**Hand-over: rail cart for press dies**

I visited an integrator who is refitting a press shop. He needs a motorized rail transfer cart to carry dies between the tool store and the presses. He lays the track, sets the cart up and adapts it to the site himself. He has more such sites in view: reckon with 60 carts a year.

**Load.** 16 t, set down by crane. The largest die is 3.6 x 1.8 m. Dies stand on a flat base or on four equally loaded feet, 150 mm square or larger. Their centre of mass may lie 250 mm from the cart's middle along the track. The deck must be flat and clear.

**Site.**
- Straight, level track, 1,435 mm gauge, 24 kg/m rail with a 51 mm head, earthed to the building.
- 22 m of travel at 18 m/min or more.
- Deck 700 mm over the rail, level with a fixed work platform.
- Lane 2.2 m wide, parking bay 4.5 m long.
- At least 40 mm clear over the rail top.
- 380 V three-phase from a floor box at one end of the track. The load list allows a 2.2 kW drive.
- He bolts on his own buffers: four M12 on a 105 mm square, 1,490 mm apart, 583 mm over the rail.
- His crane lifts 6 t when the empty cart is placed.

**Use.** About 20 round trips a day, indoors, with scale dust, oil and some splashing. It may stand for weeks and must then run at once. The driver walks beside it, on the left, and wants to keep his distance from the die. If his control fails, he must still get the cart home. The cart must stop for a person or pallet on the track, and within 0.3 m when a stop is pressed. One electrical fault must not defeat the stop buttons.

**Price.** Middle of the market: he compares quotes, but pays for uptime.

**Our side.** A fabrication and machine shop with a paint line, and the usual foundries, forges, moulders, platers, heat treaters, gear cutters and catalogue houses.

## Design

**What reaches the wheels**

1. **Wheel load.** I allow 5.2 t for the empty cart. With the die 250 mm off the middle of a 2,500 mm wheelbase, one axle takes 60% of it: 157 kN x 0.6 / 2 + 51 kN / 4 = 60 kN a wheel. About 58 kN of that passes through each bearing.

2. **Deck.** It is 4,000 x 2,000 mm, 20 mm thick. Ribs and cross members break it into small panels. The widest, 300 mm, lies between a reel bracket and a girder. A 39 kN foot there gives 39,000 x (300/4 - 150/8) N mm over a strip about 450 mm wide, or 73 MPa.

**Power along 22 m of track**

3. **A cable on a reel.** A battery would carry 20 trips a day easily, but a cart that stands for weeks needs somebody to look after its charge. Feeding through the rails needs insulated track, and this track is earthed. The floor box is already there, so a trailing cable wins.

4. **Springs wind the reel.** A reel motor would need its own control. A bought spring cassette gives 15 to 29 N m. That pulls the 14 mm cable with 15 / 0.193 = 78 N when wound in and 29 / 0.169 = 172 N when paid out; dragging 7 kg of cable at a friction of 0.5 takes 35 N. Twenty-two turns pay out 25.2 m, and ten stay on the drum. The reel stands 1.4 m behind the guide rollers, so the cable swings only 2.3 degrees and needs no level-wind. A bought slip ring passes the current.

**Fitting the drive under a 700 mm deck**

5. **500 mm wheels.** The reducer's drain plug reaches 199 mm below the axle. A 400 mm wheel would leave it 1 mm over the rail; 500 mm leaves 51 mm.

6. **One driven axle.** Rolling at an assumed 1.5% takes 208 kN x 0.015 = 3.1 kN. Reaching 0.33 m/s in 3 s takes another 2.4 kN. A 2.2 kW motor gives 14.7 N m x 112 x 0.94 = 1,550 N m, or 6.2 kN at the rail. With the die toward the other axle, the driven one still carries 88 kN and grips with 8.8 kN at a friction of 0.1. A second drive would add cost for nothing.

7. **Hollow-shaft reducer.** It sits on the axle, so there is no chain or coupling to align. Its 2,500 N m rating covers the motor's peak of 2,330 N m. A rubber-bushed torque arm 700 mm out holds it with 3.3 kN. The motor's 20 N m spring brake gives 20 x 112 / 0.25 = 9 kN at the rail.

**A frame that steps over its axles**

8. **Box girders.** Two S355 boxes, 140 mm wide and 400 mm deep, run the full length. With the whole die's weight at mid-span, each sees 78.5 kN x 2.5 m / 4 = 49 kN m, or 31 MPa. At full depth the bottom would lie below the top of the axle, so it rises at 10 degrees from 800 mm each side of the middle and clears the drive axle by 42 mm. A level girder 300 mm deep would also clear it, but would bend twice as far.

9. **Wheels in a slot.** Each wheel turns between a girder and a bearing seat, with 25 and 13 mm to spare beside its rim. The side beams, 100 x 180 x 12 mm tube, carry the bearing seats. Bolsters 630 mm apart pass the load to the girders. A seat's 58 kN, taken at one point midway between two bolsters, bends the beam to 37 MPa.

10. **Bolted wheelsets.** Each bearing box is held by two M24 bolts in 28 mm holes, so the axles can be squared on the welded frame. Shims are picked so that all four wheels bear. Springs would let the deck sink under load, away from the platform's level.

11. **Axles.** They are quenched and tempered 42CrMo4 with 110 mm wheel seats. The rail lies 132 mm inside the bearing's middle, so bending is 58 kN x 132 mm = 7.7 kN m: 65 MPa with the keyway taken out of the section. Spherical roller bearings follow the axle's slope.

**Driving, stopping, wiring**

12. **Two controls.** A radio handset keeps the driver away from the die. A plugged pendant brings the cart home if the radio fails.

13. **Stops.** Two buttons on each side, one on the control box door, and those of pendant and handset work through two channels and a safety relay; with the selector on pendant, the handset's is bridged. Without the right-hand pair, somebody caught on that side could reach none. It drops two main contactors in series and the brake contactor. Two optical sensors at each end see 1 m ahead, and the cart ramps down in 0.5 m. Four limit switches meet floor cams.

14. **Leads.** Trays and conduits carry most of them inside the frame to glands in the control box, which hangs between the left wheels. It is ventilated through filters.

**Making 60 a year**

- Plates: laser cut, some folded. There is no tooling to pay for.
- Beams, ribs, channels and conduits: sawn from stock sections.
- Wheels and bearing boxes: cast in steel, the wheels in 42CrMo4. At 240 of each a year, sand patterns pay, and the dished wheel web comes without cutting from solid. Treads are hardened and ground.
- Axles: milled, then ground between centres.
- Guide rollers: turned acetal, which spares the cable.
- Bought: reducer, brake motor, bearings, seals, spring cassette, slip ring, switchgear, sensors.

**Assembly and service**

1. Lay the deck face down. Weld on girders, cross members, ribs, bolsters and side beams.
2. Add conduits, edge channels, seats, trays and brackets, then end plates and pads. Paint.
3. Slide collars and reducer on the drive axle before its wheels are pressed on. Fit boxes and caps.
4. Fit the motor, bolt up both wheelsets with their shims, then join the torque arm.
5. Build the reel with its slip ring on the bench and bolt it in. Put the spring cassette on last, from below, so that it can be changed with the reel in place.
6. Fit guide arm, sensors, switches and control box. Wire, preload the springs, test.

**Against the brief**

- 16 t: met by the stresses above, with 73 MPa in S235 that yields at 225 and 37 MPa in S355 that yields at 355. The axle's fatigue margin, estimated at 1.6 with rail joints or an uneven load, is to be tested.
- Die sizes, feet and clear deck: met, on 4.0 x 2.0 m. Flush plugs close the lifting holes. Flatness isn't shown: it needs a tolerance, and measuring after welding.
- Track and 700 mm deck height: met, with 10 mm of flange play and 720 - 20 = 700 mm.
- Lane: met, 2.0 m. Parking bay: 4.08 m with the guide arm hanging, but his buffers add to 4.01 m over the pads. It is met if the two ends' buffers together take at most 0.48 m; he must give their length.
- Clearance: met, 51 mm under the drain plug. Only the supply cable hangs lower, on its way to the floor.
- Speed: met, 1,430 / 112 x 0.5π = 20.1 m/min. Travel: met, 25.2 m of cable.
- 380 V and 2.2 kW: met.
- Buffers: met, tapped pads. At the cable's end the guide arm stands 66 mm beyond the pads, so buffers there must stay longer than that when squeezed.
- Crane: met, 5.2 t on four lifting points.
- Stop in 0.3 m: to be tested. Braking alone takes 0.33² / (2 x 9 / 21.2) = 0.13 m; with the brake's delay I expect 0.2 m, or more if oil on the rails lets the driven wheels slide.
- Stop for a person or pallet: missed. The sensors look out level, about 590 mm over the rail, and see only what stands that high, not a pallet or somebody lying flat. They also miss somebody who kneels bent over the track, or stands between or beside the two beams. A safety laser scanner low at each end, covering the cart's full width, must replace them, and one fault must not defeat it; its height and field have to be worked out round guide arm, cable and floor cams, and it costs more.
- Stop for a person or pallet (with the scanners), single-fault safety, dust and splashing: to be tested.
- Driver's distance, and a way home if his control fails: met, by handset and pendant.
- Ready after weeks: met. Only the handset has cells, and the pendant works without them.
- Twenty trips a day: to be tested. The spring strip works at an estimated 1,300 MPa, and its life decides.
- Price: not costed. Parts and hours must be priced before release.

**Trade-offs still open**

- The cable lies on the floor between the rails, where people can trip on it and trucks crush it. The buyer must say who crosses; there it needs a floor channel.
- The unsprung frame needs a true track. How true must be worked out from its stiffness, and the buyer asked to confirm it.
- The box door's controls are low, about 380 mm over the rail. EN 60204-1 wants the main switch at least 0.6 m above the floor, so it must move up to the stop stations' height.

**Where the cart can still crush somebody**

- A die must not be slid on over the end: 157 kN x 0.75 m outside the wheels beats the cart's own 51 kN x 1.25 m, and the cart would tip. The platform is level with the deck, so somebody will try. A wheelbase of 3,200 mm cures it, with 157 kN x 0.4 m against 51 kN x 1.6 m; frame and drive must be rearranged for it, and wheels, axles and rails checked for 157 kN x 3.6 / 3.2 / 2 + 51 kN / 4 = 101 kN a wheel.
- The lane leaves 100 mm on each side of the cart, too little for a body. The buyer must say where a wall or the platform lines it; those stretches need fencing.

The model that follows has neither this wheelbase nor the scanners nor the raised main switch. All three hold up its release.

design.py (build123d, millimetres) builds the pieces and their assembly, and ends with product, the parts list, where each made piece names the folder of its shop programs. Its other words: bodies: what moves as one, the first standing still; joins: how the copies of a body hold; joints: a tree, each at 0 in the pose drawn; stops: copies that meet at the end of a range; couples: gears, screws, belts and cables; rolls: how it runs on the floor; springs: their two ends; cables: drawn only; order: each copy with the way it comes from, and how far; show: about six seconds of the product at work; along: threaded on before the wire is fixed; carries: the load of its use; yearly: how many are made in a year; spec: the ratings, loads, sizes and flows of such a product; drives: what moves each axis; tools: tool points with their payload. Part 1 of 4:

FILE: design.py
"""Rail transfer cart, 16 t, fed through a spring cable reel. The track runs along y; the wheel flanges stand on z = 0."""

import math
from itertools import accumulate

from build123d import *


# ---------------------------------------------------------------- main sizes
DECK_W, DECK_L, DECK_CORNER = 2000, 4000, 10
THICK, MEDIUM, PLATE, LIGHT, SHEET = 20, 15, 12, 4, 3  # the plate thicknesses of the cart
HEIGHT = 700  # deck over the rail top
GAUGE, GAUGE_PLAY = 1435, 10
WHEELBASE = 2500
TREAD_D, FLANGE_D = 500, 540
RAIL_Z = (FLANGE_D - TREAD_D) / 2
AXLE_Y, AXLE_Z = WHEELBASE / 2, FLANGE_D / 2
DECK_Z = RAIL_Z + HEIGHT
UNDER = DECK_Z - THICK
PAYLOAD_KG = 16000
CLEAR = {4: 4.5, 5: 5.5, 6: 6.6, 8: 9, 10: 11, 12: 13.5, 16: 17.5, 24: 25}  # clearance holes by thread
PITCH = {5: 0.8, 6: 1, 8: 1.25, 10: 1.5, 12: 1.75, 14: 2, 16: 2, 24: 3}

# ---------------------------------------------------------------- deck edge
LIP = 8  # the deck stands proud of its edge members
EDGE_X, END_Y = DECK_W / 2 - LIP, DECK_L / 2 - LIP
INNER_Y = END_Y - PLATE
CHANNEL = (120, 53, 6)  # depth, flange, wall
END_DEPTH, END_STEP, END_SLANT, END_ROUND = 206, 15, 85, 30
PAD, PAD_T, PAD_X, PAD_Z, PAD_HOLES, PAD_THREAD, PAD_CORNER = 150, MEDIUM, 745, 603, 105, 12, 10
SENSOR_X, SENSOR_Z = 500, 606
SENSOR_W, SENSOR_H, SENSOR_OUT = 40, 90, 1  # each looks out through a window, well behind the pads' faces
SENSOR_D, SENSOR_PLAY, SENSOR_EAR, SENSOR_SCREWS, SENSOR_DEPTH = 40, 0.6, 5, 104, 6  # behind the end plate
NICHE_Y, NICHE_L = 1750, 200  # a gap near each end of both side channels shelters a stop station within the deck's outline
SMALL_GLAND = 12  # M12 x 1.5, wherever a 6 mm lead passes a plate

# ---------------------------------------------------------------- frame under the deck
GIRDER_X, GIRDER_W, GIRDER_DEPTH = 600, 140, 400
GIRDER_BELLY, GIRDER_SLOPE, GIRDER_BEND = 800, 10, 80  # half the level length, rise to the ends, bend radius
GIRDER_SHORT = 6  # the bottom flange stops short of the end plates
DIAPHRAGM_DEEP, DIAPHRAGM_SHALLOW, SNIPE = 320, 210, 20
BAY = 630
STATIONS = [BAY * (k - 2.5) for k in range(6)]
CROSS = (150, 250, 14, 28)  # hollow sections: width, depth, wall, corner
BEAM = (100, 180, 12, 20)
BEAM_X = 875  # side beams and axle bearings lie on this line
VENT = 8
RIB_DEPTH, RIB_X = 160, 265
HOIST_Y, HOIST_THREAD = 2 * BAY, 24  # four swivel hoist rings of 4 t screw into deck and girders; flush painted plugs close the holes
TRAY, TRAY_X = (100, 48, 5), -460
CROSS_TRAY, CROSS_TRAY_L, CROSS_TRAY_Y = (60, 28, 4), 620, 1750  # under the end ribs; cables are tied in all trays
GIRDER_IN, GIRDER_OUT = GIRDER_X - GIRDER_W / 2, GIRDER_X + GIRDER_W / 2
CROSS_Z, BEAM_Z = UNDER - CROSS[1], UNDER - BEAM[1]
BOLSTER_L = BEAM_X - BEAM[0] / 2 - GIRDER_OUT
BAY_L = BAY - CROSS[0]
TRAY_Y = STATIONS[-1] + CROSS[0] / 2
TRAY_L = TRAY_Y - BAY_L / 2  # the cables leave both trays in the middle bay
END_BAY_L = INNER_Y - TRAY_Y
WEB_DEPTH = GIRDER_DEPTH - 2 * THICK

# ---------------------------------------------------------------- wheel seats
SEAT_L, SEAT_W, SEAT_OVER, SEAT_FLARE = 420, 100, 130, 25  # underside over the axle; lean of the ends
SEAT_BOLT, SEAT_BOLTS, SEAT_HOLE = 24, 300, 28  # the wide holes let the axles be squared on the welded frame
WINDOW_W, WINDOW_H = 68, 80
GUSSET_TOP = 24
SEAT_Z = AXLE_Z + SEAT_OVER
SEAT_H = BEAM_Z - SEAT_Z - PLATE
SEAT_LEAN = SEAT_H * math.tan(math.radians(SEAT_FLARE))
SEAT_END_T = PLATE / math.cos(math.radians(SEAT_FLARE))

# ---------------------------------------------------------------- wheelsets
HUB_X, HUB_L, HUB_D = 680, 132, 170  # the wheel's own z runs outward from the hub's inner face
RIM_BACK, RIM_D = 15, 436
FLANGE_SLOPE, FLANGE_TIP, FLANGE_ROOT = 10, 5, 5
FLANGE_FACE = (GAUGE - GAUGE_PLAY) / 2 - HUB_X  # mates with a 1435 mm track of 24 kg/m rail
WEB_FRONT, WEB_BACK = (86, 15), (28, 3)  # the dished web's faces: height half way between hub and rim, and slope
DISH_DRAFT, DISH_FILLET = 8, 8
WEB_HOLE, WEB_HOLES, WEB_HOLE_R, WEB_HOLE_TURN = 44, 3, 158, -34
LEAD_IN, SMALL_EDGE = 1, 0.5
SEAT_D, PRESS = 110, 0.09
PILOT_L, PILOT_PLAY = 20, 0.1  # a wheel slides this far, and finds its key, before the press fit begins
IDLE_BAR, DRIVE_BAR = 120, 130  # the axles' bodies stay as rolled; every seat lies at least 5 mm under the skin
DRIVE_SEAT, SLIP = 120, 0.06  # reducer and collars slide on a ground seat
SEAL = (90, 110, 12)  # lip seal DIN 3760
BEARING = (80, 140, 33)  # spherical roller bearing 22216
JOURNAL_FIT = 0.02
KEY, KEY_SHAFT, KEY_HUB, KEY_END = (28, 16, 100), 10, 6.4, 4  # DIN 6885, toward the seat's outer end, where the bending is least
DRIVE_KEY, DRIVE_KEY_SHAFT, DRIVE_KEY_HUB = (32, 18, 110), 11, 7.4  # DIN 6885
COLLAR_D, COLLAR_L, COLLAR_SCREW = 160, 35, 12
KEEPER_D, KEEPER_BOLTS, KEEPER_SCREW, KEEPER_DEPTH = 96, 48, 10, 24  # plate on the axle's end
CENTRE_D, CENTRE_DEPTH, CENTRE_SINK = 5, 12, 10  # centre holes for grinding
ROOT_R, JOURNAL_ROOT_R = 2.5, 2  # ground radii at the shoulders
HUB_END = HUB_X + HUB_L
BEARING_X = BEAM_X - BEARING[2] / 2
AXLE_END = BEARING_X + BEARING[2]

BOX_X, BOX_L, BOX_D, BOX_DRAFT = 825, 82, 200, 1  # the box's own z runs outward from its inner face
BOX_NECK, BOX_FILLET = 150, 15
FOOT_L, FOOT_T, FOOT_CORNER = 376, 38, 8
SPOT_D, SPOT_DEPTH = 46, 2
BOSS_D, BOSS_L, BOSS_ROOT, LIP_D, GREASE_D, SEAL_Z = 140, 10, 2, 92, 128, -1  # seal boss and the bores behind the bearing
SEAL_LEAD = 30  # angle of the seal bore's lead-in
NIPPLE, NIPPLE_Z, NIPPLE_DEPTH, NIPPLE_SPOT, GREASE_WAY = 6, 23, 8, 16, 5
CAP_D, CAP_T, CAP_BOSS, CAP_H, CAP_ROUND = 204, 14, 144, 42, 4
CAP_ROOM, CAP_FLOOR, CAP_DRAFT, CAP_PLAY = 124, 12, 3, 0.1
CAP_SCREW, CAP_SCREWS, CAP_BOLTS, CAP_DEPTH = 10, 6, 173, 22
GASKET_T, GASKET_GAP = 2, 1.6  # squeezed by a fifth when the spigot seats on the bearing
FOOT_TOP = SEAT_OVER - SHEET  # a shim, picked so that all four wheels bear, lies between foot and seat
BOLT_Z = BEAM_X - BOX_X
SHOULDER_Z = BEARING_X - BOX_X
SPIGOT_L = BOX_L + GASKET_GAP - SHOULDER_Z - BEARING[2]

# ---------------------------------------------------------------- travel drive
REDUCER_X, REDUCER_L = 350, 230  # middle, and length of the hollow shaft
STAGES = [(5, 68, 17, -68, 60), (3, 85, 17, -2, 40), (2, 112, 20, 44, 26)]  # from the axle: module, wheel, pinion, face from, face width
SHAFT_AT = [sum(m * (wheel + pinion) / 2 for m, wheel, pinion, _, _ in STAGES[:k]) for k in range(4)]
RATIOS = [wheel / pinion for _, wheel, pinion, _, _ in STAGES]
RATIO = math.prod(RATIOS)
CASE_R, NOSE_R, CASE_W, CASE_WALL, CASE_RIM, CASE_BOSS = 195, 130, 174, 12, 26, 200
GEAR_BEARINGS = [(150, 225, 24), (40, 80, 18), (30, 62, 16), (45, 75, 16)]  # 16030, 6208, 6206, 6009
BEARING_FROM = 76  # the bearings' inner faces, from the middle of the case
EYE_AT, ADAPTER_Z = 700, 140
MOTOR_FLANGE, MOTOR_FLANGE_T, MOTOR_BOLTS, MOTOR_SPIGOT, MOTOR_SCREW = 250, 13, 215, 180, 12  # IEC 60072 frame 100L, B5
MOTOR_SHAFT, MOTOR_SHAFT_L = 28, 60
MOTOR_D, MOTOR_FINS, MOTOR_L, MOTOR_BORE, COWL_L = 168, 190, 260, 155, 143
STATOR_FROM, STATOR_L, ROTOR_D = 75, 110, 98
BRAKE_D, BRAKE_DISC, BRAKE_PLATE, BRAKE_COIL = 128, 9, 7, 32
TERMINAL_BOX, TERMINAL_TOP, TERMINAL_AT = 105, 150, 120
MOTOR_TORQUE, MOTOR_RPM, EFFICIENCY = 14.7, 1430, 0.94
BUSH, BUSH_PRESS = (16, 40, 30), 0.09  # rubber bush: bore, outside, length; it is drawn into bored H7 eyes, up to its collar, by a bolt and cup
LINK_W, LINK_L, TORQUE_LUG_W = 60, 240, 100
TORQUE_Y = AXLE_Y - EYE_AT
TORQUE_Z = AXLE_Z + LINK_L

# ---------------------------------------------------------------- cable reel
REEL_X, REEL_Y, REEL_Z = 220, -BAY, 305  # the brackets leave the spring cassette 79 mm to the girder: it comes off its 66 mm seat with the reel in place
CORE_D, DRUM_D, DRUM_W = 300, 460, 125  # the cable swings 2.3 degrees about the guide rollers, and spools by itself
CABLE_D, CABLE_TURNS, CABLE_LAYERS = 14, 8, 4  # nested layers take 8.5 diameters, so a cable of up to 14.7 fits; the flanges stand 2.1 diameters over the coil
ENTRY_W, ENTRY_ARC, CLIP_APART = 16, 50, 60  # the first turn slants out through a curved slot in the flange, to two clips
LOCK_R, LOCK_BAR, LOCK_HOLE = 105, 16, 24  # a bar through the left cheek and the flange holds the drum while the cable's end is loose
REEL_SHAFT, REEL_BORE, REEL_SEAT, REEL_REACH, REEL_SLOT = 45, 25, 40, 68, (18, 50)  # reach: how far the shaft stands out of a cheek
REEL_KEY, REEL_KEY_SHAFT, REEL_KEY_HUB, REEL_KEY_END = (12, 8, 50), 5, 3.3, 5  # DIN 6885
UCF_SCREW = 14
CHEEK_T, CHEEK_W, CHEEK_DOWN, CHEEK_UP, CHEEK_HOLE = THICK, 320, 160, 235, 56
BRACKET_BOLTS, BRACKET_UP, BRACKET_DEPTH = 240, 205, 220
UNIT_GAP, UNIT_HUB, UNIT_BEARING, UNIT_SCREW = 22, 60, (60, 78, 10), 8  # spring cassette and slip ring ride on the shaft's ends, on their own sealed 61812 bearings
STAY_AT, STAY_T, STAY_FLOAT, STAY_PIN = (130, -130), 8, 4, (12, 40, 10)  # a slotted stay on a shoulder screw ISO 7379 only keeps each from turning
SPRING_D, SPRING_ARBOR, BARREL_D, BARREL_GAP = 320, 70, 300, 2
SPIRALS, SPIRAL_T, SPIRAL_W, SPIRAL_TURNS, SPIRAL_HOOK = 3, 1.5, 60, 19, 3
RING_D, RING_L, RING_LID, RING_GLAND = 170, 118, 60, 80
CHEEK_X = REEL_X - THICK / 2 - SHEET  # the cheeks' outer faces; shims, picked to fit, fill the gaps to the welded brackets
REEL_END = CHEEK_X + REEL_REACH
REEL_KEY_AT = REEL_END - REEL_KEY_END - REEL_KEY[2] / 2
LAYERS_R = [CORE_D / 2 + CABLE_D * (0.5 + k * math.sqrt(3) / 2) for k in range(CABLE_LAYERS)]
COIL_R = LAYERS_R[-1]
CABLE_BEND = 4 * CABLE_D

# ---------------------------------------------------------------- guide arm
ARM_PAD_W, ARM_PAD_H, ARM_PAD_Z = 140, 76, 566
ARM_T, ARM_W, ARM_GAP = 10, 66, 56
ARM_L, ARM_KNEE, ARM_TOE, ARM_TIP = 490, 75, 38, 14  # down from the pivot; the toe is pointed
PIVOT, PIVOT_OUT, PIVOT_Z, PIVOT_PLAY, ARM_SWING = 16, 27, 580, 0.2, 60
ARM_TUBE_D, ARM_LUG_H, ARM_SIDE_PLAY = 30, 50, 0.5
ROLLER_D, ROLLER_GROOVE, ROLLER_PIN, ROLLER_SCREW, ROLLER_DEPTH = 50, 36, 16, 8, 14
ROLLER_DROPS = (406, 458)
ROLLER_PLAY, ROLLER_SIDE_PLAY = 0.15, 0.5
ARM_MID = ARM_W / 2 - PIVOT_OUT  # the bars' middle lies this far ahead of the pivot
PIVOT_Y = -END_Y - PAD_T - PIVOT_OUT
ARM_LUG_X = ARM_GAP / 2 + ARM_T + ARM_SIDE_PLAY

# ---------------------------------------------------------------- warning lamp and siren
LAMP_X, LAMP_OUT, LAMP_D, LAMP_H, LAMP_BASE = -405, 70, 100, 138, 45
SIREN_X, SIREN_OUT, SIREN_D, SIREN_H = -35, 95, 140, 96
SHELF_W, SHELF_L, SHELF_SCREWS, ALARM_FOOT = 200, 140, 168, 6
SHELF_Z = UNDER - RIB_DEPTH - PLATE

# ---------------------------------------------------------------- limit switches and control box
LIMIT_NAMES = ("near limit", "near final", "far final", "far limit")  # each meets a cam of its own on the floor
LIMIT_MID, LIMIT_PITCH, LIMIT_Z, LIMIT_SCREWS, LIMIT_BODY = -250, 65, 200, (30, 60), (42, 76, 40)
LIMIT_XS = [LIMIT_MID + LIMIT_PITCH * (k - 1.5) for k in range(4)]
LIMIT_BRACKET_W, LIMIT_BRACKET_Z = 260, 150
CAB_W, CAB_H, CAB_D, CAB_LIP, CAB_BEND = 820, 340, 250, 25, 4  # the box's own x runs to the right, y up and z out of its back
CAB_X, CAB_Y, CAB_Z = -690, 440, 310
HANGER_W, HANGER_AT, HANGER_BOLTS = 60, CAB_X + BEAM_X, (80, 140)
WASHER_10 = (10.5, 20, 2)  # packs the gap between box and welded hanger
DOOR_W, DOOR_PLAY, DOOR_RETURN = CAB_W - 2 * SHEET, 2, 25
DOOR_SEAL_T, DOOR_SEAL_W, DOOR_GAP = 5, 20, 3.5  # sponge, squeezed by 30%
DOOR_FACE = CAB_D + DOOR_GAP + SHEET
HINGE_D, HINGE_L, HINGE_PIN, HINGE_LIFT, HINGE_LEAF, HINGE_V = 12, 60, 7, 18, 38, 125
PANEL_SCREWS = [(CAB_LIP / 2 + 2 - CAB_W / 2, s * HINGE_V) for s in (1, -1)]
PANEL_HOLE, BUTTON_D, BUTTON_V = 22.3, 22, 90  # IEC 60947-5-1
BUTTONS = {"Aerial": -280, "Pilot lamp": -150, "Mode selector": -20, "Stop button": 130}
MAIN_AT, MAIN_PLATE, MAIN_BODY, MAIN_SCREWS, MAIN_SHAFT = (290, BUTTON_V), (48, 48, 5), (43, 43, 38), 36, 10
STANDOFF_L, STANDOFF_D, CLINCH_D = 16, 8.7, 6.4  # self-clinching standoffs and nuts, and their holes
BASE_W, BASE_H, BASE_T, BASE_U = 700, 284, 5, -10
STANDOFFS = [(BASE_U + s * (BASE_W / 2 - 14), t * (BASE_H / 2 - 14)) for s in (1, -1) for t in (1, -1)]
BASE_TOP = STANDOFF_L + BASE_T
DIN_W, DIN_H, DIN_END = 35, 7.5, 10  # top-hat rail IEC 60715; its screws lie this far from its ends
GEAR_RAIL, GEAR_RAIL_L, TERMINAL_RAIL, TERMINAL_RAIL_L = (65, 80), 360, (285, 0), 280
RAIL_GEAR = {  # width, height, depth, terminals in a row
    "Breaker": (54, 85, 70, 3), "Contactor": (45, 78, 86, 4), "Overload relay": (45, 70, 80, 4), "Brake contactor": (45, 70, 76, 4),
    "Brake rectifier": (35, 75, 55, 3), "Stop relay": (27, 80, 75, 3), "Direction relay": (16, 78, 70, 2)}
RAIL_ROW, RAIL_GAP = ["Breaker", "Contactor", "Contactor", "Overload relay", "Brake contactor", "Brake rectifier", "Stop relay", "Direction relay", "Direction relay"], 2
RAIL_PARTS = [f"{name}-{RAIL_ROW[:k + 1].count(name)}" for k, name in enumerate(RAIL_ROW)]
RAIL_ENDS = list(accumulate(RAIL_GEAR[name][0] + RAIL_GAP for name in RAIL_ROW))
RAIL_US = [end - (RAIL_GEAR[name][0] + RAIL_GAP + RAIL_ENDS[-1]) / 2 for name, end in zip(RAIL_ROW, RAIL_ENDS)]
TERMINALS, TERMINAL_WAYS, TERMINAL_W, TERMINAL_L, TERMINAL_H = 42, 6, 6.2, 50, 44
TERMINAL_BLOCKS = TERMINALS // TERMINAL_WAYS
BASE_GEAR = {  # middle, width, height, depth, screws apart; the resistor stands in the fan's stream, 57 mm from the inverter
    "Inverter": ((-180, 0), 105, 170, 135, 190), "Transformer": ((-30, -70), 85, 90, 92, 112), "Radio receiver": ((130, -70), 120, 85, 48, 105),
    "Braking resistor": ((-320, 0), 60, 165, 30, 190)}
EARTH_STUD = (230, -125)
EARTH_BOLT, BOX_EARTH, PANEL_EARTH, FRAME_EARTH = 6, (20, 200), (330, -40), 188  # each on bare metal: in the side, in the door, up a hanger
WAYS = {  # each circuit's first way in the terminal row; a way takes two cores
    "supply": 1, "earth": 3, "motor": 5, "brake": 7, "36 V": 8, "0 V": 10, "lamp": 12, "siren": 13, "pendant": 14, "far stop": 20, "near stop": 22,
    "far right stop": 24, "near right stop": 26,
    "near left sensor": 28, "near right sensor": 30, "far left sensor": 32, "far right sensor": 34, "near limit": 36, "near final": 37, "far final": 38, "far limit": 39}
GLAND_ROWS = {  # by distance from the box's back, from above
    100: ("near limit", "siren", "lamp", "brake"), 135: ("near final", "far right stop", "near right sensor", "near left sensor"),
    170: ("far final", "far right sensor", "far left sensor", "near right stop"), 205: ("far limit", "far stop", "near stop")}
GLAND_FROM, GLAND_PITCH = -34, 32
GLANDS = {  # thread, height in the box, distance from its back
    "supply": (25, -115, 52), "motor": (20, -72, 52), "pendant": (16, -30, 52),
    **{name: (SMALL_GLAND, GLAND_FROM - k * GLAND_PITCH, w) for w, names in GLAND_ROWS.items() for k, name in enumerate(names)}}
GLAND_SIZES = {12: (15, 22, 7), 16: (20, 24, 10), 20: (25, 27, 13), 25: (32, 33, 17)}  # spanner, height, bore
BOX_FAN, BOX_FAN_T, BOX_FAN_HOLES, AIR_AT = 120, 25, 105, (85, 80)  # blows in at the side toward the pendant's socket and out at the gland side, through filters
FILTER, FILTER_T, FILTER_BORE, LOUVRE_PITCH = 130, 18, 112, 12

# ---------------------------------------------------------------- stop stations and pendant, on the side beams
BEAM_FACE = BEAM_X + BEAM[0] / 2
STOP_Z, STOP_BOX, STOP_SCREWS, STOP_ROOM = 655, (100, 50, 40), (80, 32), (60, 44, 34)  # 635 over the rail; the heads end 3 mm inside the deck's edge
SOCKET_Z, SOCKET_BOX, SOCKET_SCREWS, PLUG_D, PLUG_L = 597, (70, 50, 40), (52, 32), 26, 60  # under the far left stop station, 180 mm outside the rail and beyond the wheel
STATION_GRIP, STATION_LID, ENTRY_DEPTH = 35, 7, 12  # both kinds of box: under their screws' heads, the lid, the gland's tapped entry
CONDUIT, CONDUIT_Z = (40, 40, 4, 8), 640  # square tube, inside the left channel; its mouths are deburred and rounded
NEAR_CONDUIT, FAR_CONDUIT = (-1560, -260), (20, 1560)  # from, to
HOLDER_W, HOLDER_L, HOLDER_H, HOLDER_BACK, HOLDER_BEND = 170, 330, 60, 210, 4  # its high back shuts it off from the wheel's track
HOLDER_Y, HOLDER_Z = 1800, 370
PENDANT, HANDSET, PENDANT_D = (64, 240, 52), (50, 160, 42), 9

MIN = (Align.CENTER, Align.CENTER, Align.MIN)
MAX = (Align.CENTER, Align.CENTER, Align.MAX)
CUT = Mode.SUBTRACT
X, Y, Z = Vector(1, 0, 0), Vector(0, 1, 0), Vector(0, 0, 1)


def tan(degrees):
    return math.tan(math.radians(degrees))


def at(origin, x=X, z=Z):
    return Location(Plane(origin=origin, x_dir=x, z_dir=z))


def mirrored(half):
    """A closed outline from its right half."""
    return [*half, *[(-x, y) for x, y in reversed(half) if x]]


def corners(sketch, *points):
    return [v for v in sketch.vertices() if any(math.dist((v.X, v.Y), p) < 0.01 for p in points)]


def polar(r, count, start=0):
    return [(r * math.cos(math.radians(start + 360 * k / count)), r * math.sin(math.radians(start + 360 * k / count))) for k in range(count)]


def square(w, h=None):
    return [(s * w / 2, t * (h or w) / 2) for s in (1, -1) for t in (1, -1)]


def diagonal(w, h):
    return [(s * w / 2, s * h / 2) for s in (1, -1)]


def drill_depth(thread, depth):
    return depth + 3 * PITCH[thread]


def blind_hole(thread, depth):
    """A tapped hole down from z = 0: thread to depth, tap drill beyond, and the drill's point."""
    core, deep = (thread - PITCH[thread]) / 2, drill_depth(thread, depth)
    with BuildPart(mode=Mode.PRIVATE) as hole:
        with BuildSketch(Plane.XZ):
            Polygon((0, 0), (0, -deep - core / tan(59)), (core, -deep), (core, -depth), (thread / 2, -depth), (thread / 2, 0), align=None)
        revolve(axis=Axis.Z)
    return hole.part


def keyway_cutter(key, floor, middle):
    """A keyway along z on the +x side of a shaft."""
    with BuildPart(mode=Mode.PRIVATE) as cutter:
        with BuildSketch(Plane.YZ.offset(floor)):
            with Locations((0, middle)):
                SlotOverall(key[2], key[0], rotation=90)
        extrude(amount=2 * key[1])
    return cutter.part


# ================================================================ deck and its edge
HOIST_HOLES = square(2 * GIRDER_X, 2 * HOIST_Y)


def make_deck():
    with BuildPart() as deck:
        with BuildSketch():
            RectangleRounded(DECK_W, DECK_L, DECK_CORNER)
            with Locations(*HOIST_HOLES):
                Circle(HOIST_THREAD / 2, mode=CUT)
        extrude(amount=THICK)
    return deck.part


def make_hoist_plug():
    with BuildPart() as plug:
        Cylinder(HOIST_THREAD / 2, THICK, align=MAX)
        Box(HOIST_THREAD * 2 / 3, 2, SHEET, align=MAX, mode=CUT)  # slot for the driver
    return plug.part


END_HOLES = [(s * SENSOR_X, SENSOR_Z - UNDER + t * SENSOR_SCREWS / 2) for s in (1, -1) for t in (1, -1)]


def make_end_plate():
    hole = blind_hole(5, SENSOR_DEPTH)
    with BuildPart() as plate:
        with BuildSketch() as outline:
            step = EDGE_X - END_STEP
            Polygon(*mirrored([(step - END_SLANT, -END_DEPTH), (step, -CHANNEL[0]), (EDGE_X, -CHANNEL[0]), (EDGE_X, 0)]), align=None)
            fillet(outline.vertices().group_by(Axis.Y)[0], END_ROUND)
            with Locations((SENSOR_X, SENSOR_Z - UNDER), (-SENSOR_X, SENSOR_Z - UNDER)):
                RectangleRounded(SENSOR_W + SENSOR_PLAY, SENSOR_H + SENSOR_PLAY, 2, mode=CUT)
        extrude(amount=PLATE)
        with Locations(*[at((*p, 0), X, -Z) for p in END_HOLES]):
            add(hole, mode=CUT)
    return plate.part


def channel(size, length):
    w, h, wall = size
    with BuildPart() as bar:
        with BuildSketch():
            Rectangle(w, h, align=(Align.CENTER, Align.MIN))
            with Locations((0, wall)):
                Rectangle(w - 2 * wall, h, align=(Align.CENTER, Align.MIN), mode=CUT)
        extrude(amount=length / 2, both=True)
    return bar.part


SIDE_CHANNEL_L, CORNER_CHANNEL_L = 2 * NICHE_Y - NICHE_L, INNER_Y - NICHE_Y - NICHE_L / 2


def make_side_channel():
    return channel(CHANNEL, SIDE_CHANNEL_L)


def make_corner_channel():
    return channel(CHANNEL, CORNER_CHANNEL_L)


def make_buffer_pad():
    with BuildPart() as pad:
        with BuildSketch():
            RectangleRounded(PAD, PAD, PAD_CORNER)
            with Locations(*square(PAD_HOLES)):
                Circle(PAD_THREAD / 2, mode=CUT)
        extrude(amount=PAD_T)
    return pad.part


# ================================================================ girders and cross frame
def make_girder_top():
    with BuildPart() as flange:
        Box(GIRDER_W, 2 * INNER_Y, THICK, align=MIN)
        with Locations((0, HOIST_Y), (0, -HOIST_Y)):
            Cylinder(HOIST_THREAD / 2, THICK, align=MIN, mode=CUT)
    return flange.part


def make_girder_web():
    rise = (INNER_Y - GIRDER_BELLY) * tan(GIRDER_SLOPE)
    with BuildPart() as web:
        with BuildSketch() as outline:
            Polygon(*mirrored([(GIRDER_BELLY, -WEB_DEPTH), (INNER_Y, rise - WEB_DEPTH), (INNER_Y, 0)]), align=None)
            fillet(corners(outline, (GIRDER_BELLY, -WEB_DEPTH), (-GIRDER_BELLY, -WEB_DEPTH)), GIRDER_BEND)
        extrude(amount=MEDIUM)
    return web.part


GIRDER_RAMP = round((INNER_Y - GIRDER_SHORT - GIRDER_BELLY) / math.cos(math.radians(GIRDER_SLOPE)))


def make_girder_bottom():
    along, down = Vector(1, 0).rotate(Axis.Z, GIRDER_SLOPE), Vector(0, -THICK).rotate(Axis.Z, GIRDER_SLOPE)
    knee, heel = (GIRDER_BELLY, THICK), (GIRDER_BELLY + THICK * tan(GIRDER_SLOPE / 2), 0)
    tip = Vector(knee) + along * GIRDER_RAMP
    with BuildPart() as flange:
        with BuildSketch(Plane.XZ) as side:
            Polygon(*mirrored([heel, ((tip + down).X, (tip + down).Y), (tip.X, tip.Y), knee]), align=None)
            fillet(corners(side, knee, (-knee[0], knee[1])), GIRDER_BEND)
            fillet(corners(side, heel, (-heel[0], 0)), GIRDER_BEND + THICK)
        extrude(amount=GIRDER_W / 2, both=True)
    return flange.part


def diaphragm(depth):
    with BuildPart() as plate:
        with BuildSketch() as outline:
            Rectangle(GIRDER_W - 2 * MEDIUM, depth, align=(Align.CENTER, Align.MAX))
            chamfer(outline.vertices().group_by(Axis.Y)[-1], SNIPE)  # clears the flange welds and lets the cells breathe
        extrude(amount=PLATE)
    return plate.part


def make_deep_diaphragm():
    return diaphragm(DIAPHRAGM_DEEP)


def make_shallow_diaphragm():
    return diaphragm(DIAPHRAGM_SHALLOW)


def hollow_section(size, length, vented=True):
    w, h, wall, r = size
    with BuildPart() as tube:
        with BuildSketch():
            RectangleRounded(w, h, r)
            RectangleRounded(w - 2 * wall, h - 2 * wall, r - wall, mode=CUT)
        extrude(amount=length / 2, both=True)
        if vented:
            with Locations(Plane.XZ.offset(h / 2)):
                Cylinder(VENT / 2, 2 * wall + 2, mode=CUT)  # vent, underneath
    return tube.part


BEAM_TAPS = [  # for two stop stations and the pendant's socket; the two beams are drilled alike, so the socket's holes stay empty in the right one
    (-BEAM[0] / 2, z + v - BEAM_Z - BEAM[1] / 2, u - y)
    for y, z, screws in ((-NICHE_Y, STOP_Z, STOP_SCREWS), (NICHE_Y, STOP_Z, STOP_SCREWS), (NICHE_Y, SOCKET_Z, SOCKET_SCREWS)) for u, v in diagonal(*screws)]


def make_side_beam():
    tube = hollow_section(BEAM, 2 * INNER_Y)
    with BuildPart() as beam:
        add(tube)
        with Locations(*[at(p, Y, X) for p in BEAM_TAPS]):
            Cylinder(2.5, BEAM[2] + 2, align=MIN, mode=CUT)
    return beam.part


def make_near_conduit():
    return hollow_section(CONDUIT, NEAR_CONDUIT[1] - NEAR_CONDUIT[0], vented=False)


def make_far_conduit():
    return hollow_section(CONDUIT, FAR_CONDUIT[1] - FAR_CONDUIT[0], vented=False)


def make_bolster():
    return hollow_section(BEAM, BOLSTER_L)


def make_cross_member():
    return hollow_section(CROSS, 2 * GIRDER_IN)


def make_deck_rib():
    with BuildPart() as rib:
        Box(THICK, RIB_DEPTH, BAY_L)
    return rib.part


def make_end_rib():
    with BuildPart() as rib:
        Box(THICK, RIB_DEPTH, END_BAY_L)
    return rib.part


def make_cable_tray():
    return channel(TRAY, TRAY_L)


def make_cross_tray():
    return channel(CROSS_TRAY, CROSS_TRAY_L)


# ================================================================ wheel seats
SEAT_HOLES = [(SEAT_BOLTS / 2, 0), (-SEAT_BOLTS / 2, 0)]


def make_seat_plate():
    with BuildPart() as plate:
        with BuildSketch():
            Rectangle(SEAT_L, SEAT_W)
            with Locations(*SEAT_HOLES):
                Circle(SEAT_HOLE / 2, mode=CUT)
        extrude(amount=PLATE)
    return plate.part


def make_seat_web():
    foot = SEAT_L / 2 - SEAT_END_T
    with BuildPart() as web:
        with BuildSketch():
            Polygon(*mirrored([(foot, 0), (foot + SEAT_LEAN, SEAT_H)]), align=None)
            with Locations(*SEAT_HOLES):
                SlotOverall(2 * WINDOW_H, WINDOW_W, rotation=90, mode=CUT)  # windows for the nuts
        extrude(amount=PLATE)
    return web.part


SEAT_END_L = SEAT_H / math.cos(math.radians(SEAT_FLARE))


def make_seat_end():
    skew = PLATE / 2 * tan(SEAT_FLARE)
    with BuildPart() as bar:
        with BuildSketch(Plane.XZ):
            Polygon((-PLATE / 2, -skew), (PLATE / 2, skew), (PLATE / 2, SEAT_END_L + skew), (-PLATE / 2, SEAT_END_L - skew), align=None)
        extrude(amount=SEAT_W / 2, both=True)
    return bar.part


def make_seat_gusset():
    with BuildPart() as gusset:
        with BuildSketch():
            Polygon((0, 0), ((SEAT_W - PLATE) / 2 - 6, 0), (GUSSET_TOP, SEAT_H), (0, SEAT_H), align=None)
        extrude(amount=PLATE)
    return gusset.part


def make_seat_shim():
    with BuildPart() as shim:
        with BuildSketch():
            with Locations((0, BOX_L / 2 - BOLT_Z)):
                RectangleRounded(FOOT_L - 2 * FOOT_CORNER, BOX_L, 3)
            with Locations(*SEAT_HOLES):
                Circle(SEAT_HOLE / 2, mode=CUT)
        extrude(amount=SHEET)
    return shim.part


# ================================================================ wheelsets
FLANGE_TIP_Z = FLANGE_FACE - (FLANGE_D - TREAD_D) / 2 * tan(FLANGE_SLOPE)


def on_web(side, r):
    level, slope = side
    return level + (r - (HUB_D + RIM_D) / 4) * tan(slope)


def dish(face, side):
    """The section of a wheel's dish between hub and rim, open at face."""
    out = face + math.copysign(HUB_L, face - side[0])
    bottom = [(r + way * abs(face - on_web(side, r)) * tan(DISH_DRAFT), on_web(side, r)) for r, way in ((HUB_D / 2, 1), (RIM_D / 2, -1))]
    with BuildSketch(mode=Mode.PRIVATE) as room:
        Polygon(*bottom, (RIM_D / 2 + HUB_L * tan(DISH_DRAFT), out), (HUB_D / 2 - HUB_L * tan(DISH_DRAFT), out), align=None)
        fillet(corners(room, *bottom), DISH_FILLET)
    return room.sketch


def make_wheel():
    bore, tread, flange = SEAT_D / 2, TREAD_D / 2, FLANGE_D / 2
    front, back = dish(HUB_L, WEB_FRONT), dish(RIM_BACK, WEB_BACK)
    with BuildPart() as wheel:
        with BuildSketch(Plane.XZ) as section:
            Polygon((bore, 0), (HUB_D / 2 + 10, 0), (HUB_D / 2 + 10, RIM_BACK), (flange, RIM_BACK), (flange, FLANGE_TIP_Z), (tread, FLANGE_FACE), (tread, HUB_L), (bore, HUB_L), align=None)
            fillet(corners(section, (flange, RIM_BACK), (flange, FLANGE_TIP_Z)), FLANGE_TIP)
            fillet(corners(section, (tread, FLANGE_FACE)), FLANGE_ROOT)
            chamfer(corners(section, (bore, HUB_L), (tread, HUB_L)), LEAD_IN)
            chamfer(corners(section, (bore, 0)), ROOT_R)
            add([front, back], mode=CUT)
        revolve(axis=Axis.Z)
        with PolarLocations(WEB_HOLE_R, WEB_HOLES):
            Cylinder(WEB_HOLE / 2, HUB_L, align=MIN, mode=CUT)
        Box(bore + KEY_HUB, KEY[0], HUB_L, align=(Align.MIN, Align.CENTER, Align.MIN), mode=CUT)
    return wheel.part


AXLE_STEPS = [  # diameter, from and to, measured from the middle of the cart: wheel seat, its pilot, seal seat, journal
    (SEAT_D + PRESS, HUB_X, HUB_END - PILOT_L - LEAD_IN), (SEAT_D - PILOT_PLAY, HUB_END - PILOT_L, HUB_END), (SEAL[0], HUB_END, BEARING_X), (BEARING[0] + JOURNAL_FIT, BEARING_X, AXLE_END)]
WHEEL_KEYS = [(SEAT_D / 2 - KEY_SHAFT, s * (HUB_END - KEY_END - KEY[2] / 2)) for s in (1, -1)]  # floor, middle
REDUCER_KEY = (DRIVE_SEAT / 2 - DRIVE_KEY_SHAFT, REDUCER_X)
REDUCER_STEP = (DRIVE_SEAT - SLIP, REDUCER_X - REDUCER_L / 2 - COLLAR_L - 10, HUB_X)  # it runs out at the right wheel's shoulder


def axle_section(bar, *inboard):
    """From the middle of the cart to one end; inboard: a further step between the bar and the wheel's seat."""
    more, steps = [[(d / 2, z) for d, *ends in rows for z in ends] for rows in (inboard, AXLE_STEPS)]
    body = (bar / 2, (more or steps)[0][1])
    with BuildSketch(mode=Mode.PRIVATE) as section:
        Polygon((0, 0), (bar / 2, 0), body, *more, *steps, (0, AXLE_END), align=None)
        chamfer(corners(section, body, *more[1::2], *steps[3::2]), LEAD_IN)
        fillet(corners(section, *more[::2], steps[0], steps[4]), ROOT_R)
        fillet(corners(section, steps[6]), JOURNAL_ROOT_R)
    return section.sketch


def axle(bar, inboard=(), keys=()):
    """It is longer than the lathe, so its seats are milled and then ground between centres"""
    right, left = Plane.XZ * axle_section(bar, *inboard), Rot(180, 0, 0) * (Plane.XZ * axle_section(bar))
    keyways, hole = [*[keyway_cutter(KEY, *key) for key in WHEEL_KEYS], *keys], blind_hole(KEEPER_SCREW, KEEPER_DEPTH)
    with BuildPart() as shaft:
        revolve(right, Axis.Z)
        revolve(left, Axis.Z)
        with Locations(*[at((0, 0, s * AXLE_END), X, s * Z) for s in (1, -1)]):
            Cylinder(CENTRE_D / 2, CENTRE_DEPTH, align=MAX, mode=CUT)
            Cone(0, CENTRE_SINK / 2, CENTRE_SINK / 2, align=MAX, mode=CUT)
            with PolarLocations(KEEPER_BOLTS / 2, 3):
                add(hole, mode=CUT)
        add(keyways, mode=CUT)
    return shaft.part


def make_idle_axle():
    return axle(IDLE_BAR)


def make_drive_axle():
    return axle(DRIVE_BAR, [REDUCER_STEP], [keyway_cutter(DRIVE_KEY, *REDUCER_KEY)])


def bush(bore, outside, length, edge=LEAD_IN):
    """The section of a plain ring with broken edges, from z = 0."""
    with BuildSketch(mode=Mode.PRIVATE) as section:
        with Locations((bore / 2, 0)):
            Rectangle((outside - bore) / 2, length, align=Align.MIN)
        chamfer(section.vertices(), edge)
    return Plane.XZ * section.sketch


def make_collar():
    section = bush(DRIVE_SEAT, COLLAR_D, COLLAR_L)
    with BuildPart() as collar:
        revolve(section, Axis.Z)
        with Locations(at((0, 0, COLLAR_L / 2), Y, -X)):
            Cylinder(COLLAR_SCREW / 2, COLLAR_D, align=MIN, mode=CUT)
    return collar.part


def make_keeper_plate():
    with BuildPart() as plate:
        with BuildSketch():
            Circle(KEEPER_D / 2)
            with PolarLocations(KEEPER_BOLTS / 2, 3):
                Circle(CLEAR[KEEPER_SCREW] / 2, mode=CUT)
        extrude(amount=PLATE)
    return plate.part


BOX_BORES = [(BEARING[1], SHOULDER_Z), (GREASE_D, SEAL_Z + SEAL[2] + 1), (SEAL[1], SEAL_Z), (LIP_D, -BOSS_L)]  # diameter, floor
FOOT_UNDER = FOOT_TOP - FOOT_T


def box_outline(stock=0):
    """Barrel, neck and foot at the parting line; stock is added to the foot's seating face."""
    waist = math.sqrt(BOX_D**2 - BOX_NECK**2) / 2
    with BuildSketch(mode=Mode.PRIVATE) as outline:
        Circle(BOX_D / 2)
        Polygon(*mirrored([(BOX_NECK / 2, 0), (BOX_NECK / 2, FOOT_UNDER), (FOOT_L / 2, FOOT_UNDER), (FOOT_L / 2, FOOT_TOP + stock)]), align=None)
        fillet(corners(outline, *[(s * BOX_NECK / 2, y) for s in (1, -1) for y in (waist, FOOT_UNDER)]), BOX_FILLET)
        fillet(corners(outline, (FOOT_L / 2, FOOT_UNDER), (-FOOT_L / 2, FOOT_UNDER)), FOOT_CORNER)
    return Plane.XY.offset(BOX_L / 2) * outline.sketch


def seal_boss():
    root = (BOSS_D / 2, 0)
    with BuildPart(mode=Mode.PRIVATE) as boss:
        with BuildSketch(Plane.XZ) as section:
            Polygon((0, -BOSS_L), (BOSS_D / 2 - BOSS_L * tan(BOX_DRAFT), -BOSS_L), root, (BOSS_D / 2 + 5, 0), (BOSS_D / 2 + 5, 1), (0, 1), align=None)
            fillet(corners(section, root), BOSS_ROOT)
        revolve(axis=Axis.Z)
    return boss.part


def make_bearing_box():
    outline, boss, hole = box_outline(4), seal_boss(), blind_hole(CAP_SCREW, CAP_DEPTH)
    with BuildPart() as box:
        extrude(outline, amount=BOX_L / 2, both=True, taper=BOX_DRAFT)
        split(bisect_by=Plane.XZ.offset(-FOOT_TOP))
        add(boss)
        for d, floor in BOX_BORES:
            with Locations((0, 0, floor)):
                Cylinder(d / 2, 2 * BOX_L, align=MIN, mode=CUT)
        with Locations((0, 0, BOX_BORES[1][1])):
            Cone(SEAL[1] / 2, SEAL[1] / 2 + LEAD_IN, LEAD_IN / tan(SEAL_LEAD), align=MAX, mode=CUT)
        with Locations((0, 0, BOX_L)):
            Cone(BEARING[1] / 2, BEARING[1] / 2 + LEAD_IN, LEAD_IN, align=MAX, mode=CUT)
            with PolarLocations(CAP_BOLTS / 2, CAP_SCREWS):
                add(hole, mode=CUT)
        with Locations(*[at((x, FOOT_UNDER + SPOT_DEPTH, BOLT_Z), X, Y) for x, _ in SEAT_HOLES]):
            Cylinder(CLEAR[SEAT_BOLT] / 2, FOOT_T, align=MIN, mode=CUT)
            Cylinder(SPOT_D / 2, FOOT_T, align=MAX, mode=CUT)
        with Locations(at((0, SPOT_DEPTH - BOX_D / 2, NIPPLE_Z), X, Y)):
            Cylinder(NIPPLE_SPOT / 2, NIPPLE_SPOT, align=MAX, mode=CUT)
            Cylinder(NIPPLE / 2, NIPPLE_DEPTH, align=MIN, mode=CUT)
            Cylinder(GREASE_WAY / 2, BOX_D / 2, align=MIN, mode=CUT)
    return box.part


CAP_CEILING = CAP_H - CAP_FLOOR
CAP_ROOM_TOP = CAP_ROOM / 2 - (CAP_CEILING + SPIGOT_L) * tan(CAP_DRAFT)
CAP_SINK = 2.24 * CAP_SCREW  # ISO 10642


def make_bearing_cap():
    spigot = (BEARING[1] - CAP_PLAY) / 2
    with BuildPart() as cap:
        with BuildSketch(Plane.XZ) as section:
            Polygon((CAP_ROOM / 2, -SPIGOT_L), (spigot, -SPIGOT_L), (spigot, 0), (CAP_D / 2, 0), (CAP_D / 2, CAP_T), (CAP_BOSS / 2, CAP_T), (CAP_BOSS / 2, CAP_H), (0, CAP_H), (0, CAP_CEILING), (CAP_ROOM_TOP, CAP_CEILING), align=None)
            fillet(corners(section, (CAP_BOSS / 2, CAP_H), (CAP_D / 2, CAP_T), (CAP_ROOM_TOP, CAP_CEILING)), CAP_ROUND)
            chamfer(corners(section, (spigot, -SPIGOT_L)), LEAD_IN)
        revolve(axis=Axis.Z)
        with Locations((0, 0, CAP_T)):
            with PolarLocations(CAP_BOLTS / 2, CAP_SCREWS):
                Cylinder(CLEAR[CAP_SCREW] / 2, CAP_T, align=MAX, mode=CUT)
                Cone(0, CAP_SINK / 2, CAP_SINK / 2, align=MAX, mode=CUT)
    return cap.part


def make_cap_gasket():
    with BuildPart() as gasket:
        with BuildSketch():
            Circle(BOX_D / 2 - 1)
            Circle(BEARING[1] / 2 + 0.5, mode=CUT)
            with PolarLocations(CAP_BOLTS / 2, CAP_SCREWS):
                Circle(CLEAR[CAP_SCREW] / 2, mode=CUT)
        extrude(amount=GASKET_T)
    return gasket.part


RACE_R, ROLLER_R, ROLLER_ROWS = 63, 6.5, 18  # inside the 22216: radius of the outer race, of a roller, rollers in a row


def make_axle_bearing_outer():
    section = bush(BEARING[0], BEARING[1], BEARING[2])
    with BuildPart() as ring:
        revolve(section, Axis.Z)
        with Locations((0, 0, BEARING[2] / 2)):
            Sphere(RACE_R, mode=CUT)
    return ring.part


def make_axle_bearing_inner():
    section = bush(BEARING[0], 2 * (RACE_R - 2 * ROLLER_R) + 1, BEARING[2], JOURNAL_ROOT_R)
    with BuildPart() as ring:
        revolve(section, Axis.Z)
        for row in (1, -1):
            with PolarLocations(0, ROLLER_ROWS, 5 * row):
                with Locations(Pos(0, 0, BEARING[2] / 2) * Rot(0, 8 * row, 0) * Pos(RACE_R - ROLLER_R - 0.3, 0, 0)):
                    Cylinder(ROLLER_R, 11.5)  # barrel rollers
    return ring.part


LIP_GRIP, RIM_GRIP = 0.03, 0.015  # a seal's lip is tight on its shaft, and its rim in its bore, by these parts of its section


def lip_seal(bore, outside, width, rim=0):
    r, h = bore / 2, (outside - bore) / 2
    shape = [(0.25, 0), (0.93, 0), (1 + rim, 0.1), (1 + rim, 0.9), (0.93, 1), (0.74, 1), (0.74, 0.28), (0.36, 0.28), (0.36, 0.56), (0.48, 0.66), (0.36, 0.95), (0.26, 0.95), (-LIP_GRIP, 0.74), (-LIP_GRIP, 0.7), (0.25, 0.28)]
    with BuildPart() as seal:
        with BuildSketch(Plane.XZ):
            Polygon(*[(r + a * h, b * width) for a, b in shape], align=None)
        revolve(axis=Axis.Z)
    return seal.part


def parallel_key(size):
    with BuildPart() as key:
        with BuildSketch():
            SlotOverall(size[2], size[0])
        extrude(amount=size[1])
    return key.part


GREASE_NIPPLE_D = 6  # thread, major diameter
GREASE_NIPPLE_DEEP = 5.5  # length of the thread
GREASE_NIPPLE_AF = 7  # hexagon, across flats
GREASE_NIPPLE_BODY = 3  # height of the hexagon
GREASE_NIPPLE_ANGLE = 0  # the head's lean from the thread's axis
GREASE_NIPPLE_Z = 3  # height at which the head's axis leaves the thread's
GREASE_NIPPLE_OUT = 0  # along the head's axis to its foot
GREASE_NIPPLE_HEAD = 6.5  # diameter of the head's bead, which the coupler grips


def make_grease_nipple_nipple():
    lean = math.radians(GREASE_NIPPLE_ANGLE)
    along = (math.sin(lean), 0, math.cos(lean))
    with BuildPart() as nipple:
        Cylinder(GREASE_NIPPLE_D / 2, GREASE_NIPPLE_DEEP, align=(Align.CENTER, Align.CENTER, Align.MAX))
        chamfer(nipple.edges().group_by(Axis.Z)[0], 0.6)
        with BuildSketch():
            RegularPolygon(GREASE_NIPPLE_AF / 2, 6, major_radius=False, rotation=30)  # a flat faces +x
        extrude(amount=GREASE_NIPPLE_BODY)
        with BuildSketch(Plane(origin=(0, 0, GREASE_NIPPLE_Z), x_dir=(along[2], 0, -along[0]), z_dir=(0, -1, 0))):  # half the head
            f = GREASE_NIPPLE_OUT
            Polygon((0, 0), (3, 0), (3, f), (2.45, f + 1.4), (2.45, f + 2.8), (GREASE_NIPPLE_HEAD / 2, f + 3.8), (GREASE_NIPPLE_HEAD / 2, f + 4.9), (1.6, f + 7.5), (0, f + 7.5), align=None)
        revolve(axis=Axis((0, 0, GREASE_NIPPLE_Z), along))
        with Locations(Plane(origin=(0, 0, GREASE_NIPPLE_Z), x_dir=(along[2], 0, -along[0]), z_dir=along).offset(GREASE_NIPPLE_OUT + 7.5)):
            Cylinder(1, 1, mode=Mode.SUBTRACT)
            with Locations((0, 0, -0.9)):
                Sphere(0.9)  # the ball that closes it
        with Locations((0, 0, -GREASE_NIPPLE_DEEP)):
            Cylinder(1.25, GREASE_NIPPLE_DEEP + GREASE_NIPPLE_Z, align=(Align.CENTER, Align.CENTER, Align.MIN), mode=Mode.SUBTRACT)
    return nipple.part


# ================================================================ reducer, a bought unit
# Its own z runs along the axle toward the motor, its x from the axle to the motor's shaft.
def gear_outline(module, teeth, turn=0):
    pitch = module * teeth / 2
    base, tip, root = pitch * math.cos(math.radians(20)), pitch + module, pitch - 1.25 * module
    roll = lambda r: math.tan(math.acos(base / r)) - math.acos(base / r)
    half = lambda r: (math.pi / 2 - 0.06) / teeth + roll(pitch) - roll(max(r, base))
    radii = [max(base, root), pitch, tip]
    edges = []
    for k in range(teeth):
        point = lambda r, side, k=k: Vector(r, 0).rotate(Axis.Z, turn + 360 * k / teeth + side * math.degrees(half(r)))
        edges += [Edge.make_three_point_arc(*[point(r, side) for r in radii]) for side in (-1, 1)]
        edges += [Edge.make_line(point(tip, -1), point(tip, 1)), Edge.make_line(point(root, 1), point(root, -1, k + 1))]
        edges += [Edge.make_line(point(root, side), point(base, side)) for side in (-1, 1) if root < base]
    return Face(Wire.combine(edges)[0])

def case_outline(grow):
    """Round the wheel at the axle and round the nose, with tangents between."""
    big, small = CASE_R + grow, NOSE_R + grow
    normal = Vector(0, 1).rotate(Axis.Z, -math.degrees(math.asin((big - small) / SHAFT_AT[3])))
    a, b = normal * big, normal * small + X * SHAFT_AT[3]
    with BuildSketch(mode=Mode.PRIVATE) as outline:
        with BuildLine():
            ThreePointArc(a, (-big, 0), (a.X, -a.Y))
            ThreePointArc(b, (SHAFT_AT[3] + small, 0), (b.X, -b.Y))
            Line(a, b)
            Line((a.X, -a.Y), (b.X, -b.Y))
        make_face()
    return outline.sketch


OUTPUT_SEAL, INPUT_SEAL = (150, 180, 12), (45, 65, 8)
OUTPUT_END = REDUCER_L / 2


def reducer_case(side):
    """The upper (1) or lower (-1) half."""
    outer, inner, rim = case_outline(0), case_outline(-CASE_WALL), case_outline(CASE_RIM)
    with BuildPart() as case:
        extrude(outer, amount=CASE_W / 2, both=True)
        chamfer(case.edges().filter_by(Axis.Z, reverse=True), CASE_WALL / 2)
        with BuildSketch(Plane.XZ):
            with Locations(((SHAFT_AT[3] + NOSE_R - CASE_R) / 2, 0)):
                RectangleRounded(rim.bounding_box().size.X, CASE_BOSS, 20)
        extrude(amount=14, both=True)  # joint flange
        for x, (_, d, width) in zip(SHAFT_AT, GEAR_BEARINGS):
            with Locations((x, 0)):
                Cylinder(d / 2 + 16, 2 * (BEARING_FROM + width) + (28 if x == 0 else 16))
        with Locations((SHAFT_AT[3], 0, ADAPTER_Z)):
            Cylinder(MOTOR_FLANGE / 2, 22, align=MAX)
            Cylinder(70, ADAPTER_Z - BEARING_FROM, align=MAX)
        split(bisect_by=Plane.XZ, keep=Keep.BOTTOM if side > 0 else Keep.TOP)
        extrude(inner, amount=CASE_W / 2 - CASE_WALL, both=True, mode=CUT)
        for x, (_, d, width) in zip(SHAFT_AT, GEAR_BEARINGS):
            with Locations((x, 0)):
                Cylinder(d / 2, 2 * (BEARING_FROM + width), mode=CUT)
        Cylinder(OUTPUT_SEAL[1] / 2, 2 * CASE_BOSS, mode=CUT)
        with Locations((SHAFT_AT[3], 0, ADAPTER_Z)):
            Cylinder(INPUT_SEAL[1] / 2, ADAPTER_Z, align=MAX, mode=CUT)
            Cylinder(MOTOR_SPIGOT / 2, 5, align=MAX, mode=CUT)
            with PolarLocations(MOTOR_BOLTS / 2, 4, 45):
                Cylinder(MOTOR_SCREW / 2, 22, align=MAX, mode=CUT)
        ends = [(x, s * 60) for x in (-CASE_R - 14, SHAFT_AT[3] + NOSE_R + 14) for s in (1, -1)]
        with BuildSketch(Plane.XZ.offset(-side * 14)):
            with Locations(*ends):
                RegularPolygon(8, 6, major_radius=False)
        extrude(amount=-side * 8)  # joint bolts and their nuts
        with BuildSketch(Plane.XZ.offset(-side * (CASE_R - 5))):
            RegularPolygon(12, 6, major_radius=False)
        extrude(amount=-side * (30 if side > 0 else 9))  # breather above, drain plug below
        if side < 0:
            with BuildSketch(Plane.XY.offset(-CASE_W / 2)):
                with Locations((150, -90)):
                    RegularPolygon(12, 6, major_radius=False)
            extrude(amount=-10)  # level plug
            with BuildSketch():
                with Locations((EYE_AT, 0)):
                    Circle(LINK_W / 2 + 4)
                Polygon((SHAFT_AT[3] + NOSE_R - 20, -60), (EYE_AT, -LINK_W / 2), (EYE_AT, 0), (SHAFT_AT[3] + NOSE_R - 5, 0), align=None)
            extrude(amount=THICK / 2, both=True)  # eye for the torque arm
            with Locations((EYE_AT, 0)):
                Cylinder(BUSH[1] / 2, CASE_W, mode=CUT)
    return case.part


def gear_shaft(k):
    """Shaft k, counted from the axle, with the wheel of the next stage and the pinion of the one before."""
    bore, _, width = GEAR_BEARINGS[k]
    wheel = Pos(Z=STAGES[k][3]) * gear_outline(*STAGES[k][:2]) if k < 3 else None
    module, _, teeth, start, face = STAGES[k - 1]
    pinion = Pos(Z=start - 2) * gear_outline(module, teeth, 180 + 180 / teeth) if k else None
    with BuildPart() as shaft:
        if k == 0:
            Cylinder(bore / 2, REDUCER_L)
            Cylinder(bore / 2 + 3, 2 * BEARING_FROM)
        else:
            Cylinder(min(bore / 2 + 3, module * (teeth / 2 - 1.5)), 2 * BEARING_FROM)
            for side in (1, -1):
                with Locations(at((0, 0, side * BEARING_FROM), X, side * Z)):
                    Cylinder(bore / 2 + 3, 3, align=MAX)  # shoulder
                    Cylinder(bore / 2, ADAPTER_Z - BEARING_FROM - 6 if k == 3 and side > 0 else width - 1, align=MIN)
            extrude(pinion, amount=face + 4, dir=Z)
        if k < 3:
            module, teeth, _, start, face = STAGES[k]
            extrude(wheel, amount=face, dir=Z)
            with BuildSketch(Plane.XY.offset(start), Plane.XY.offset(start + face * 3 / 4)):
                Circle(module * (teeth / 2 - 6))
                Circle(bore / 2 + 18, mode=CUT)
            extrude(amount=face / 4, mode=CUT)  # the wheel's web is thinner than its rim
        if k == 0:
            Cylinder(DRIVE_SEAT / 2, 2 * REDUCER_L, mode=CUT)
            Box(DRIVE_SEAT / 2 + DRIVE_KEY_HUB, DRIVE_KEY[0], 2 * REDUCER_L, align=(Align.MIN, Align.CENTER, Align.CENTER), mode=CUT)
        if k == 3:
            with Locations((0, 0, ADAPTER_Z)):
                Cylinder(MOTOR_SHAFT / 2, MOTOR_SHAFT_L + 1, align=MAX, mode=CUT)
                Box(MOTOR_SHAFT / 2 + 3.3, 8, MOTOR_SHAFT_L + 1, align=(Align.MIN, Align.CENTER, Align.MAX), mode=CUT)
    return shaft.part


def ball_bearing(bore, outside, width):
    """Both rings and the row of balls between them as one."""
    section, wall = bush(bore + 0.06, outside, width, 0.6), (outside - bore) / 2
    with BuildPart() as bearing:
        revolve(section, Axis.Z)
        with BuildSketch(Plane.XY, Plane.XY.offset(width * 0.8)):
            Circle(outside / 2 - 0.28 * wall)
            Circle(bore / 2 + 0.28 * wall, mode=CUT)
        extrude(amount=width * 0.2, mode=CUT)
    return bearing.part


# ================================================================ brake motor, a bought unit
# Its own z runs from the flange's face toward the fan; the terminal box is on +y.
MOTOR_BEARING, MOTOR_SHIELD = (30, 62, 16), 22
MOTOR_GLANDS = {"motor": (20, -22), "brake": (12, 25)}  # thread, place across the terminal box
MOTOR_GLAND_Y = TERMINAL_TOP - 28
BRAKE_AT = [MOTOR_L, MOTOR_L + BRAKE_DISC, MOTOR_L + BRAKE_DISC + BRAKE_PLATE + 0.2]  # disc, pressure plate, coil body
FAN_AT = BRAKE_AT[2] + BRAKE_COIL + 20
BRAKE_SLEEVES = polar(BRAKE_D / 2 - 8, 3, 90)


def make_motor_housing():
    with BuildPart() as housing:
        Cylinder(MOTOR_D / 2, MOTOR_L, align=MIN)
        Cylinder(MOTOR_FLANGE / 2, MOTOR_FLANGE_T, align=MIN)
        Cylinder(MOTOR_SPIGOT / 2, 4, align=MAX)
        with BuildSketch(Plane.XY.offset(55)):
            with PolarLocations(MOTOR_D / 2 + 4, 32):
                Rectangle(MOTOR_FINS - MOTOR_D - 8, 3.5)
        extrude(amount=MOTOR_L - 65)  # cooling fins
        with Locations((0, TERMINAL_TOP, TERMINAL_AT)):
            Box(TERMINAL_BOX, TERMINAL_TOP - 60, TERMINAL_BOX, align=(Align.CENTER, Align.MAX, Align.CENTER))
            Box(TERMINAL_BOX + 4, 6, TERMINAL_BOX + 4, align=(Align.CENTER, Align.MAX, Align.CENTER))
        with Locations((0, 0, MOTOR_SHIELD)):
            Cylinder(MOTOR_BORE / 2, MOTOR_L - 2 * MOTOR_SHIELD, align=MIN, mode=CUT)
        with Locations((0, 0, MOTOR_L / 2)):
            Cylinder(MOTOR_BEARING[1] / 2, MOTOR_L - 2 * (MOTOR_SHIELD - MOTOR_BEARING[2]), mode=CUT)
        Cylinder(MOTOR_BEARING[0] / 2 + 0.5, 3 * MOTOR_L, mode=CUT)
        with PolarLocations(MOTOR_BOLTS / 2, 4, 45):
            Cylinder(7.5, 3 * MOTOR_FLANGE_T, mode=CUT)
        for thread, x in MOTOR_GLANDS.values():
            with Locations((x, MOTOR_GLAND_Y, TERMINAL_AT + TERMINAL_BOX / 2)):
                Cylinder(thread / 2, 30, align=MAX, mode=CUT)
    return housing.part


def make_motor_stator():
    with BuildPart() as stator:
        with BuildSketch(Plane.XZ):
            with Locations((ROTOR_D / 2 + 0.4, STATOR_FROM)):
                Rectangle((MOTOR_BORE - ROTOR_D) / 2 - 0.4, STATOR_L, align=Align.MIN)  # laminations
            with Locations((ROTOR_D / 2 + 13, STATOR_FROM + STATOR_L / 2)):
                Rectangle(20, STATOR_L + 70)  # winding
        revolve(axis=Axis.Z)
    return stator.part


def make_motor_rotor():
    with BuildPart() as rotor:
        Cylinder(MOTOR_SHAFT / 2, MOTOR_SHAFT_L, align=MAX)
        Cylinder(MOTOR_BEARING[0] / 2, MOTOR_L, align=MIN)
        Cylinder(10, FAN_AT + 32, align=MIN)
        with Locations((0, 0, MOTOR_L / 2)):
            Cylinder(18, MOTOR_L - 2 * MOTOR_SHIELD)
        with Locations((0, 0, STATOR_FROM + STATOR_L / 2)):
            Cylinder(ROTOR_D / 2, STATOR_L)
            Cylinder(ROTOR_D / 2 - 5, STATOR_L + 24)  # rings of the cage
        with Locations((MOTOR_SHAFT / 2 + 3, 0, -MOTOR_SHAFT_L / 2)):
            Box(7, 8, 50, align=(Align.MAX, Align.CENTER, Align.CENTER))  # key
        with BuildSketch(Plane.XY.offset(MOTOR_L + 0.5)):
            Circle(15)
            with PolarLocations(15, 12):
                Rectangle(5, 4)
        extrude(amount=15)  # toothed hub of the brake
    return rotor.part


def make_brake_disc():
    with BuildPart() as disc:
        with BuildSketch():
            Circle(BRAKE_D / 2 - 15)
            Circle(15.05, mode=CUT)
            with PolarLocations(15, 12):
                Rectangle(5.2, 4.1, mode=CUT)
        extrude(amount=BRAKE_DISC)
    return disc.part


def make_brake_plate():
    with BuildPart() as plate:
        with BuildSketch():
            Circle(BRAKE_D / 2)
            Circle(24, mode=CUT)
            with Locations(*BRAKE_SLEEVES):
                Circle(5.05, mode=CUT)
        extrude(amount=BRAKE_PLATE)
    return plate.part
